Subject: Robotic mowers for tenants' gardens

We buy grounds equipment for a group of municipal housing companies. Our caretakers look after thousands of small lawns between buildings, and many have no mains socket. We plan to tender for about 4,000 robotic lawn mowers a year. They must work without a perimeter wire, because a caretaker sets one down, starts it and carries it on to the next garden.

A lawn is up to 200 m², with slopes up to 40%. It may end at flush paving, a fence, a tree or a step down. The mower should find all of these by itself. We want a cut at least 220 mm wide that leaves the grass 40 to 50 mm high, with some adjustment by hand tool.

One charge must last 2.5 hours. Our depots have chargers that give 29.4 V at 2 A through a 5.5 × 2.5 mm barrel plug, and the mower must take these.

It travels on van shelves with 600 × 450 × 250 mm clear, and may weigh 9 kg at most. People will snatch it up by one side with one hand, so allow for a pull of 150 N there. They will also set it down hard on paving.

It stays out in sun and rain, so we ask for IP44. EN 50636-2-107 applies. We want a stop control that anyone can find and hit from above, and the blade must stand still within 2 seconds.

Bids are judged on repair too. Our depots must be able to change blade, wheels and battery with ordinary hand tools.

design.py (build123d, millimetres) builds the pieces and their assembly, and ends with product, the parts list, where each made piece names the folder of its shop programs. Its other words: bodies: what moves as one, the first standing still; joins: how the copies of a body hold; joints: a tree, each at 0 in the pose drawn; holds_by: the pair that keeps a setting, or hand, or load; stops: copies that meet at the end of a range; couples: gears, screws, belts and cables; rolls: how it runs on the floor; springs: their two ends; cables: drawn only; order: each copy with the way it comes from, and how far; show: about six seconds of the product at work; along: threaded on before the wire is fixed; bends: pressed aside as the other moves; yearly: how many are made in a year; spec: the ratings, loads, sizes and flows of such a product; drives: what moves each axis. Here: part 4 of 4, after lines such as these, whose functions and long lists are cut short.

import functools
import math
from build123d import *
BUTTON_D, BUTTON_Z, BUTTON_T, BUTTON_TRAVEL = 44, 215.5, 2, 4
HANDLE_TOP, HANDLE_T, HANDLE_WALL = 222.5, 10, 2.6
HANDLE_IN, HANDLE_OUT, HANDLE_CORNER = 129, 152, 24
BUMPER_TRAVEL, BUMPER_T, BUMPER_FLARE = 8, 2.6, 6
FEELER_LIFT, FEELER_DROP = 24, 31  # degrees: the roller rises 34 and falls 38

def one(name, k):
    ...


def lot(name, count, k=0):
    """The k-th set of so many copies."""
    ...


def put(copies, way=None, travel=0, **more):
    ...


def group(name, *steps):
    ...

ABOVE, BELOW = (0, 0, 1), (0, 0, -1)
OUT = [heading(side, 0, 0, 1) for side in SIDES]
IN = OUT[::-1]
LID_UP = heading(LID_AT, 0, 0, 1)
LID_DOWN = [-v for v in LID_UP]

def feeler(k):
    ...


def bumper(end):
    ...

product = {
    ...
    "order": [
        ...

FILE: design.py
        group(
            "blade drive",
            put("Blade motor mount-1"),
            put("Spindle seal-1", BELOW, 15),
            put("Blade motor O-ring-1", ABOVE, 5),
            put(["Blade motor-1", "Blade motor shaft-1"], ABOVE, 40),
            put(lot("Blade motor screw, thread lock", 4), BELOW, 30),
            put("Mount O-ring-1", BELOW, 35),
        ),
        put("@blade drive", ABOVE, 130),
        put(lot("Mount screw", 4), ABOVE, 110),
        put(lot("Sensor board", 2), ABOVE, 100),
        *[step for k in range(6) for step in (
            group(f"probe {k + 1}", put(one("Grass probe cap", k)), put(one("Probe electrode", k), ABOVE, 32), put(one("Probe O-ring", k), ABOVE, 5)),
            put(f"@probe {k + 1}", BELOW, 20),
        )],
        put(lot("Probe wave washer", 6), ABOVE, 70),
        put(lot("Probe screw, thread lock", 6), ABOVE, 90),
        *[step for k in range(4) for step in feeler(k)],
        *[step for k in range(2) for step in bumper(k)],
        put("Battery-1", ABOVE, 115),
        group("battery strap", put("Battery strap-1"), put("Battery cushion-1", BELOW, 65)),
        put("@battery strap", ABOVE, 100),
        put(lot("Strap screw", 2), ABOVE, 80),
        put("Main board-1", ABOVE, 60),
        put(lot("Main board screw", 6), ABOVE, 60),
        put("Cover seal-1", ABOVE, 45),
        put(lot("Tower O-ring", 6), ABOVE, 10),
        group(
            "top",
            put("Shell-1"),
            *[step for k in range(2) for step in (
                group(f"handle {k + 1}", put(one("Handle", k)), put(one("Handle sensor foil", k), BELOW, 48)),
                put(f"@handle {k + 1}", ABOVE, 40),
            )],
            put(lot("Handle screw", 8), BELOW, 90),
            put(lot("Grommet", 2), BELOW, 15),
            put("Keypad foil-1", ABOVE, 10),
            group("button", put("Stop button-1"), put("Stop magnet-1", BELOW, 10), put("Button seal-1", BELOW, 10)),
            put("@button", BELOW, 125),
            put("Stop spring-1", BELOW, 125),
            put("Button cup-1", BELOW, 110),
            put("Keypad board-1", BELOW, 105),
            put(lot("Keypad board screw", 4), BELOW, 115),
            group("socket cover", put("Lid frame-1"), put("Charging socket-1", LID_UP, 25), put("Socket lid-1", LID_UP, 10), *[put(one("Hinge pin", k), OUT[k], 45) for k in range(2)]),
            put("@socket cover", LID_UP, 30),
            put("Socket nut-1", LID_DOWN, 20),
        ),
        put("@top", ABOVE, 100),
        put(lot("Shell screw", 6), BELOW, 130),
        *[step for k in range(4) for step in (
            group(f"wheel {k + 1}", put(one("Wheel disc", k)), put(one("Tyre", k), IN[k // 2], 36)),
            put(f"@wheel {k + 1}", OUT[k // 2], 60),
            put(one("Wheel screw", k), OUT[k // 2], 20),
        )],
        put("Blade hub-1", BELOW, 25),
        put("Spindle washer-1", BELOW, 10),
        put("Spindle nut-1", BELOW, 15),
        put("Star blade-1", BELOW, 50),
        put(lot("Blade screw, thread lock", 4), BELOW, 15),
        put("Height set screw-1", path=[[55, 0, 0], [0, 0, -70]]),
    ],

    "show": [
        {"move": {"blade": 720}, "seconds": 0.7},
        {"move": {"roll": 450, "blade": 3600}, "seconds": 2, "steady": True},
        {"move": {"front bumper": BUMPER_TRAVEL, "left front feeler": FEELER_LIFT / 2, "right front feeler": FEELER_LIFT / 2, "blade": 4320}, "seconds": 0.5, "steady": True},
        {"move": {"roll": 100, "front bumper": 0, "left front feeler": 0, "right front feeler": 0, "blade": 6480}, "seconds": 1.6, "steady": True},
        {"move": {"stop button": BUTTON_TRAVEL}, "seconds": 0.4},
        {"move": {"stop button": 0, "socket lid": 90}, "seconds": 0.9},
    ],
    "spec": {
        "size": [514, 388, 223], "grams": 8000, "volts": 25.9, "watts": 55, "run_hours": 2.5, "ip": 44, "use": "outdoor",  # mass, power and time are estimates
        "loads": [{"on": "Handle-1", "newtons": 150, "way": list(ABOVE), "at": [0, (HANDLE_IN + HANDLE_OUT) / 2, HANDLE_TOP]}],  # snatched up by one handle
    },
}
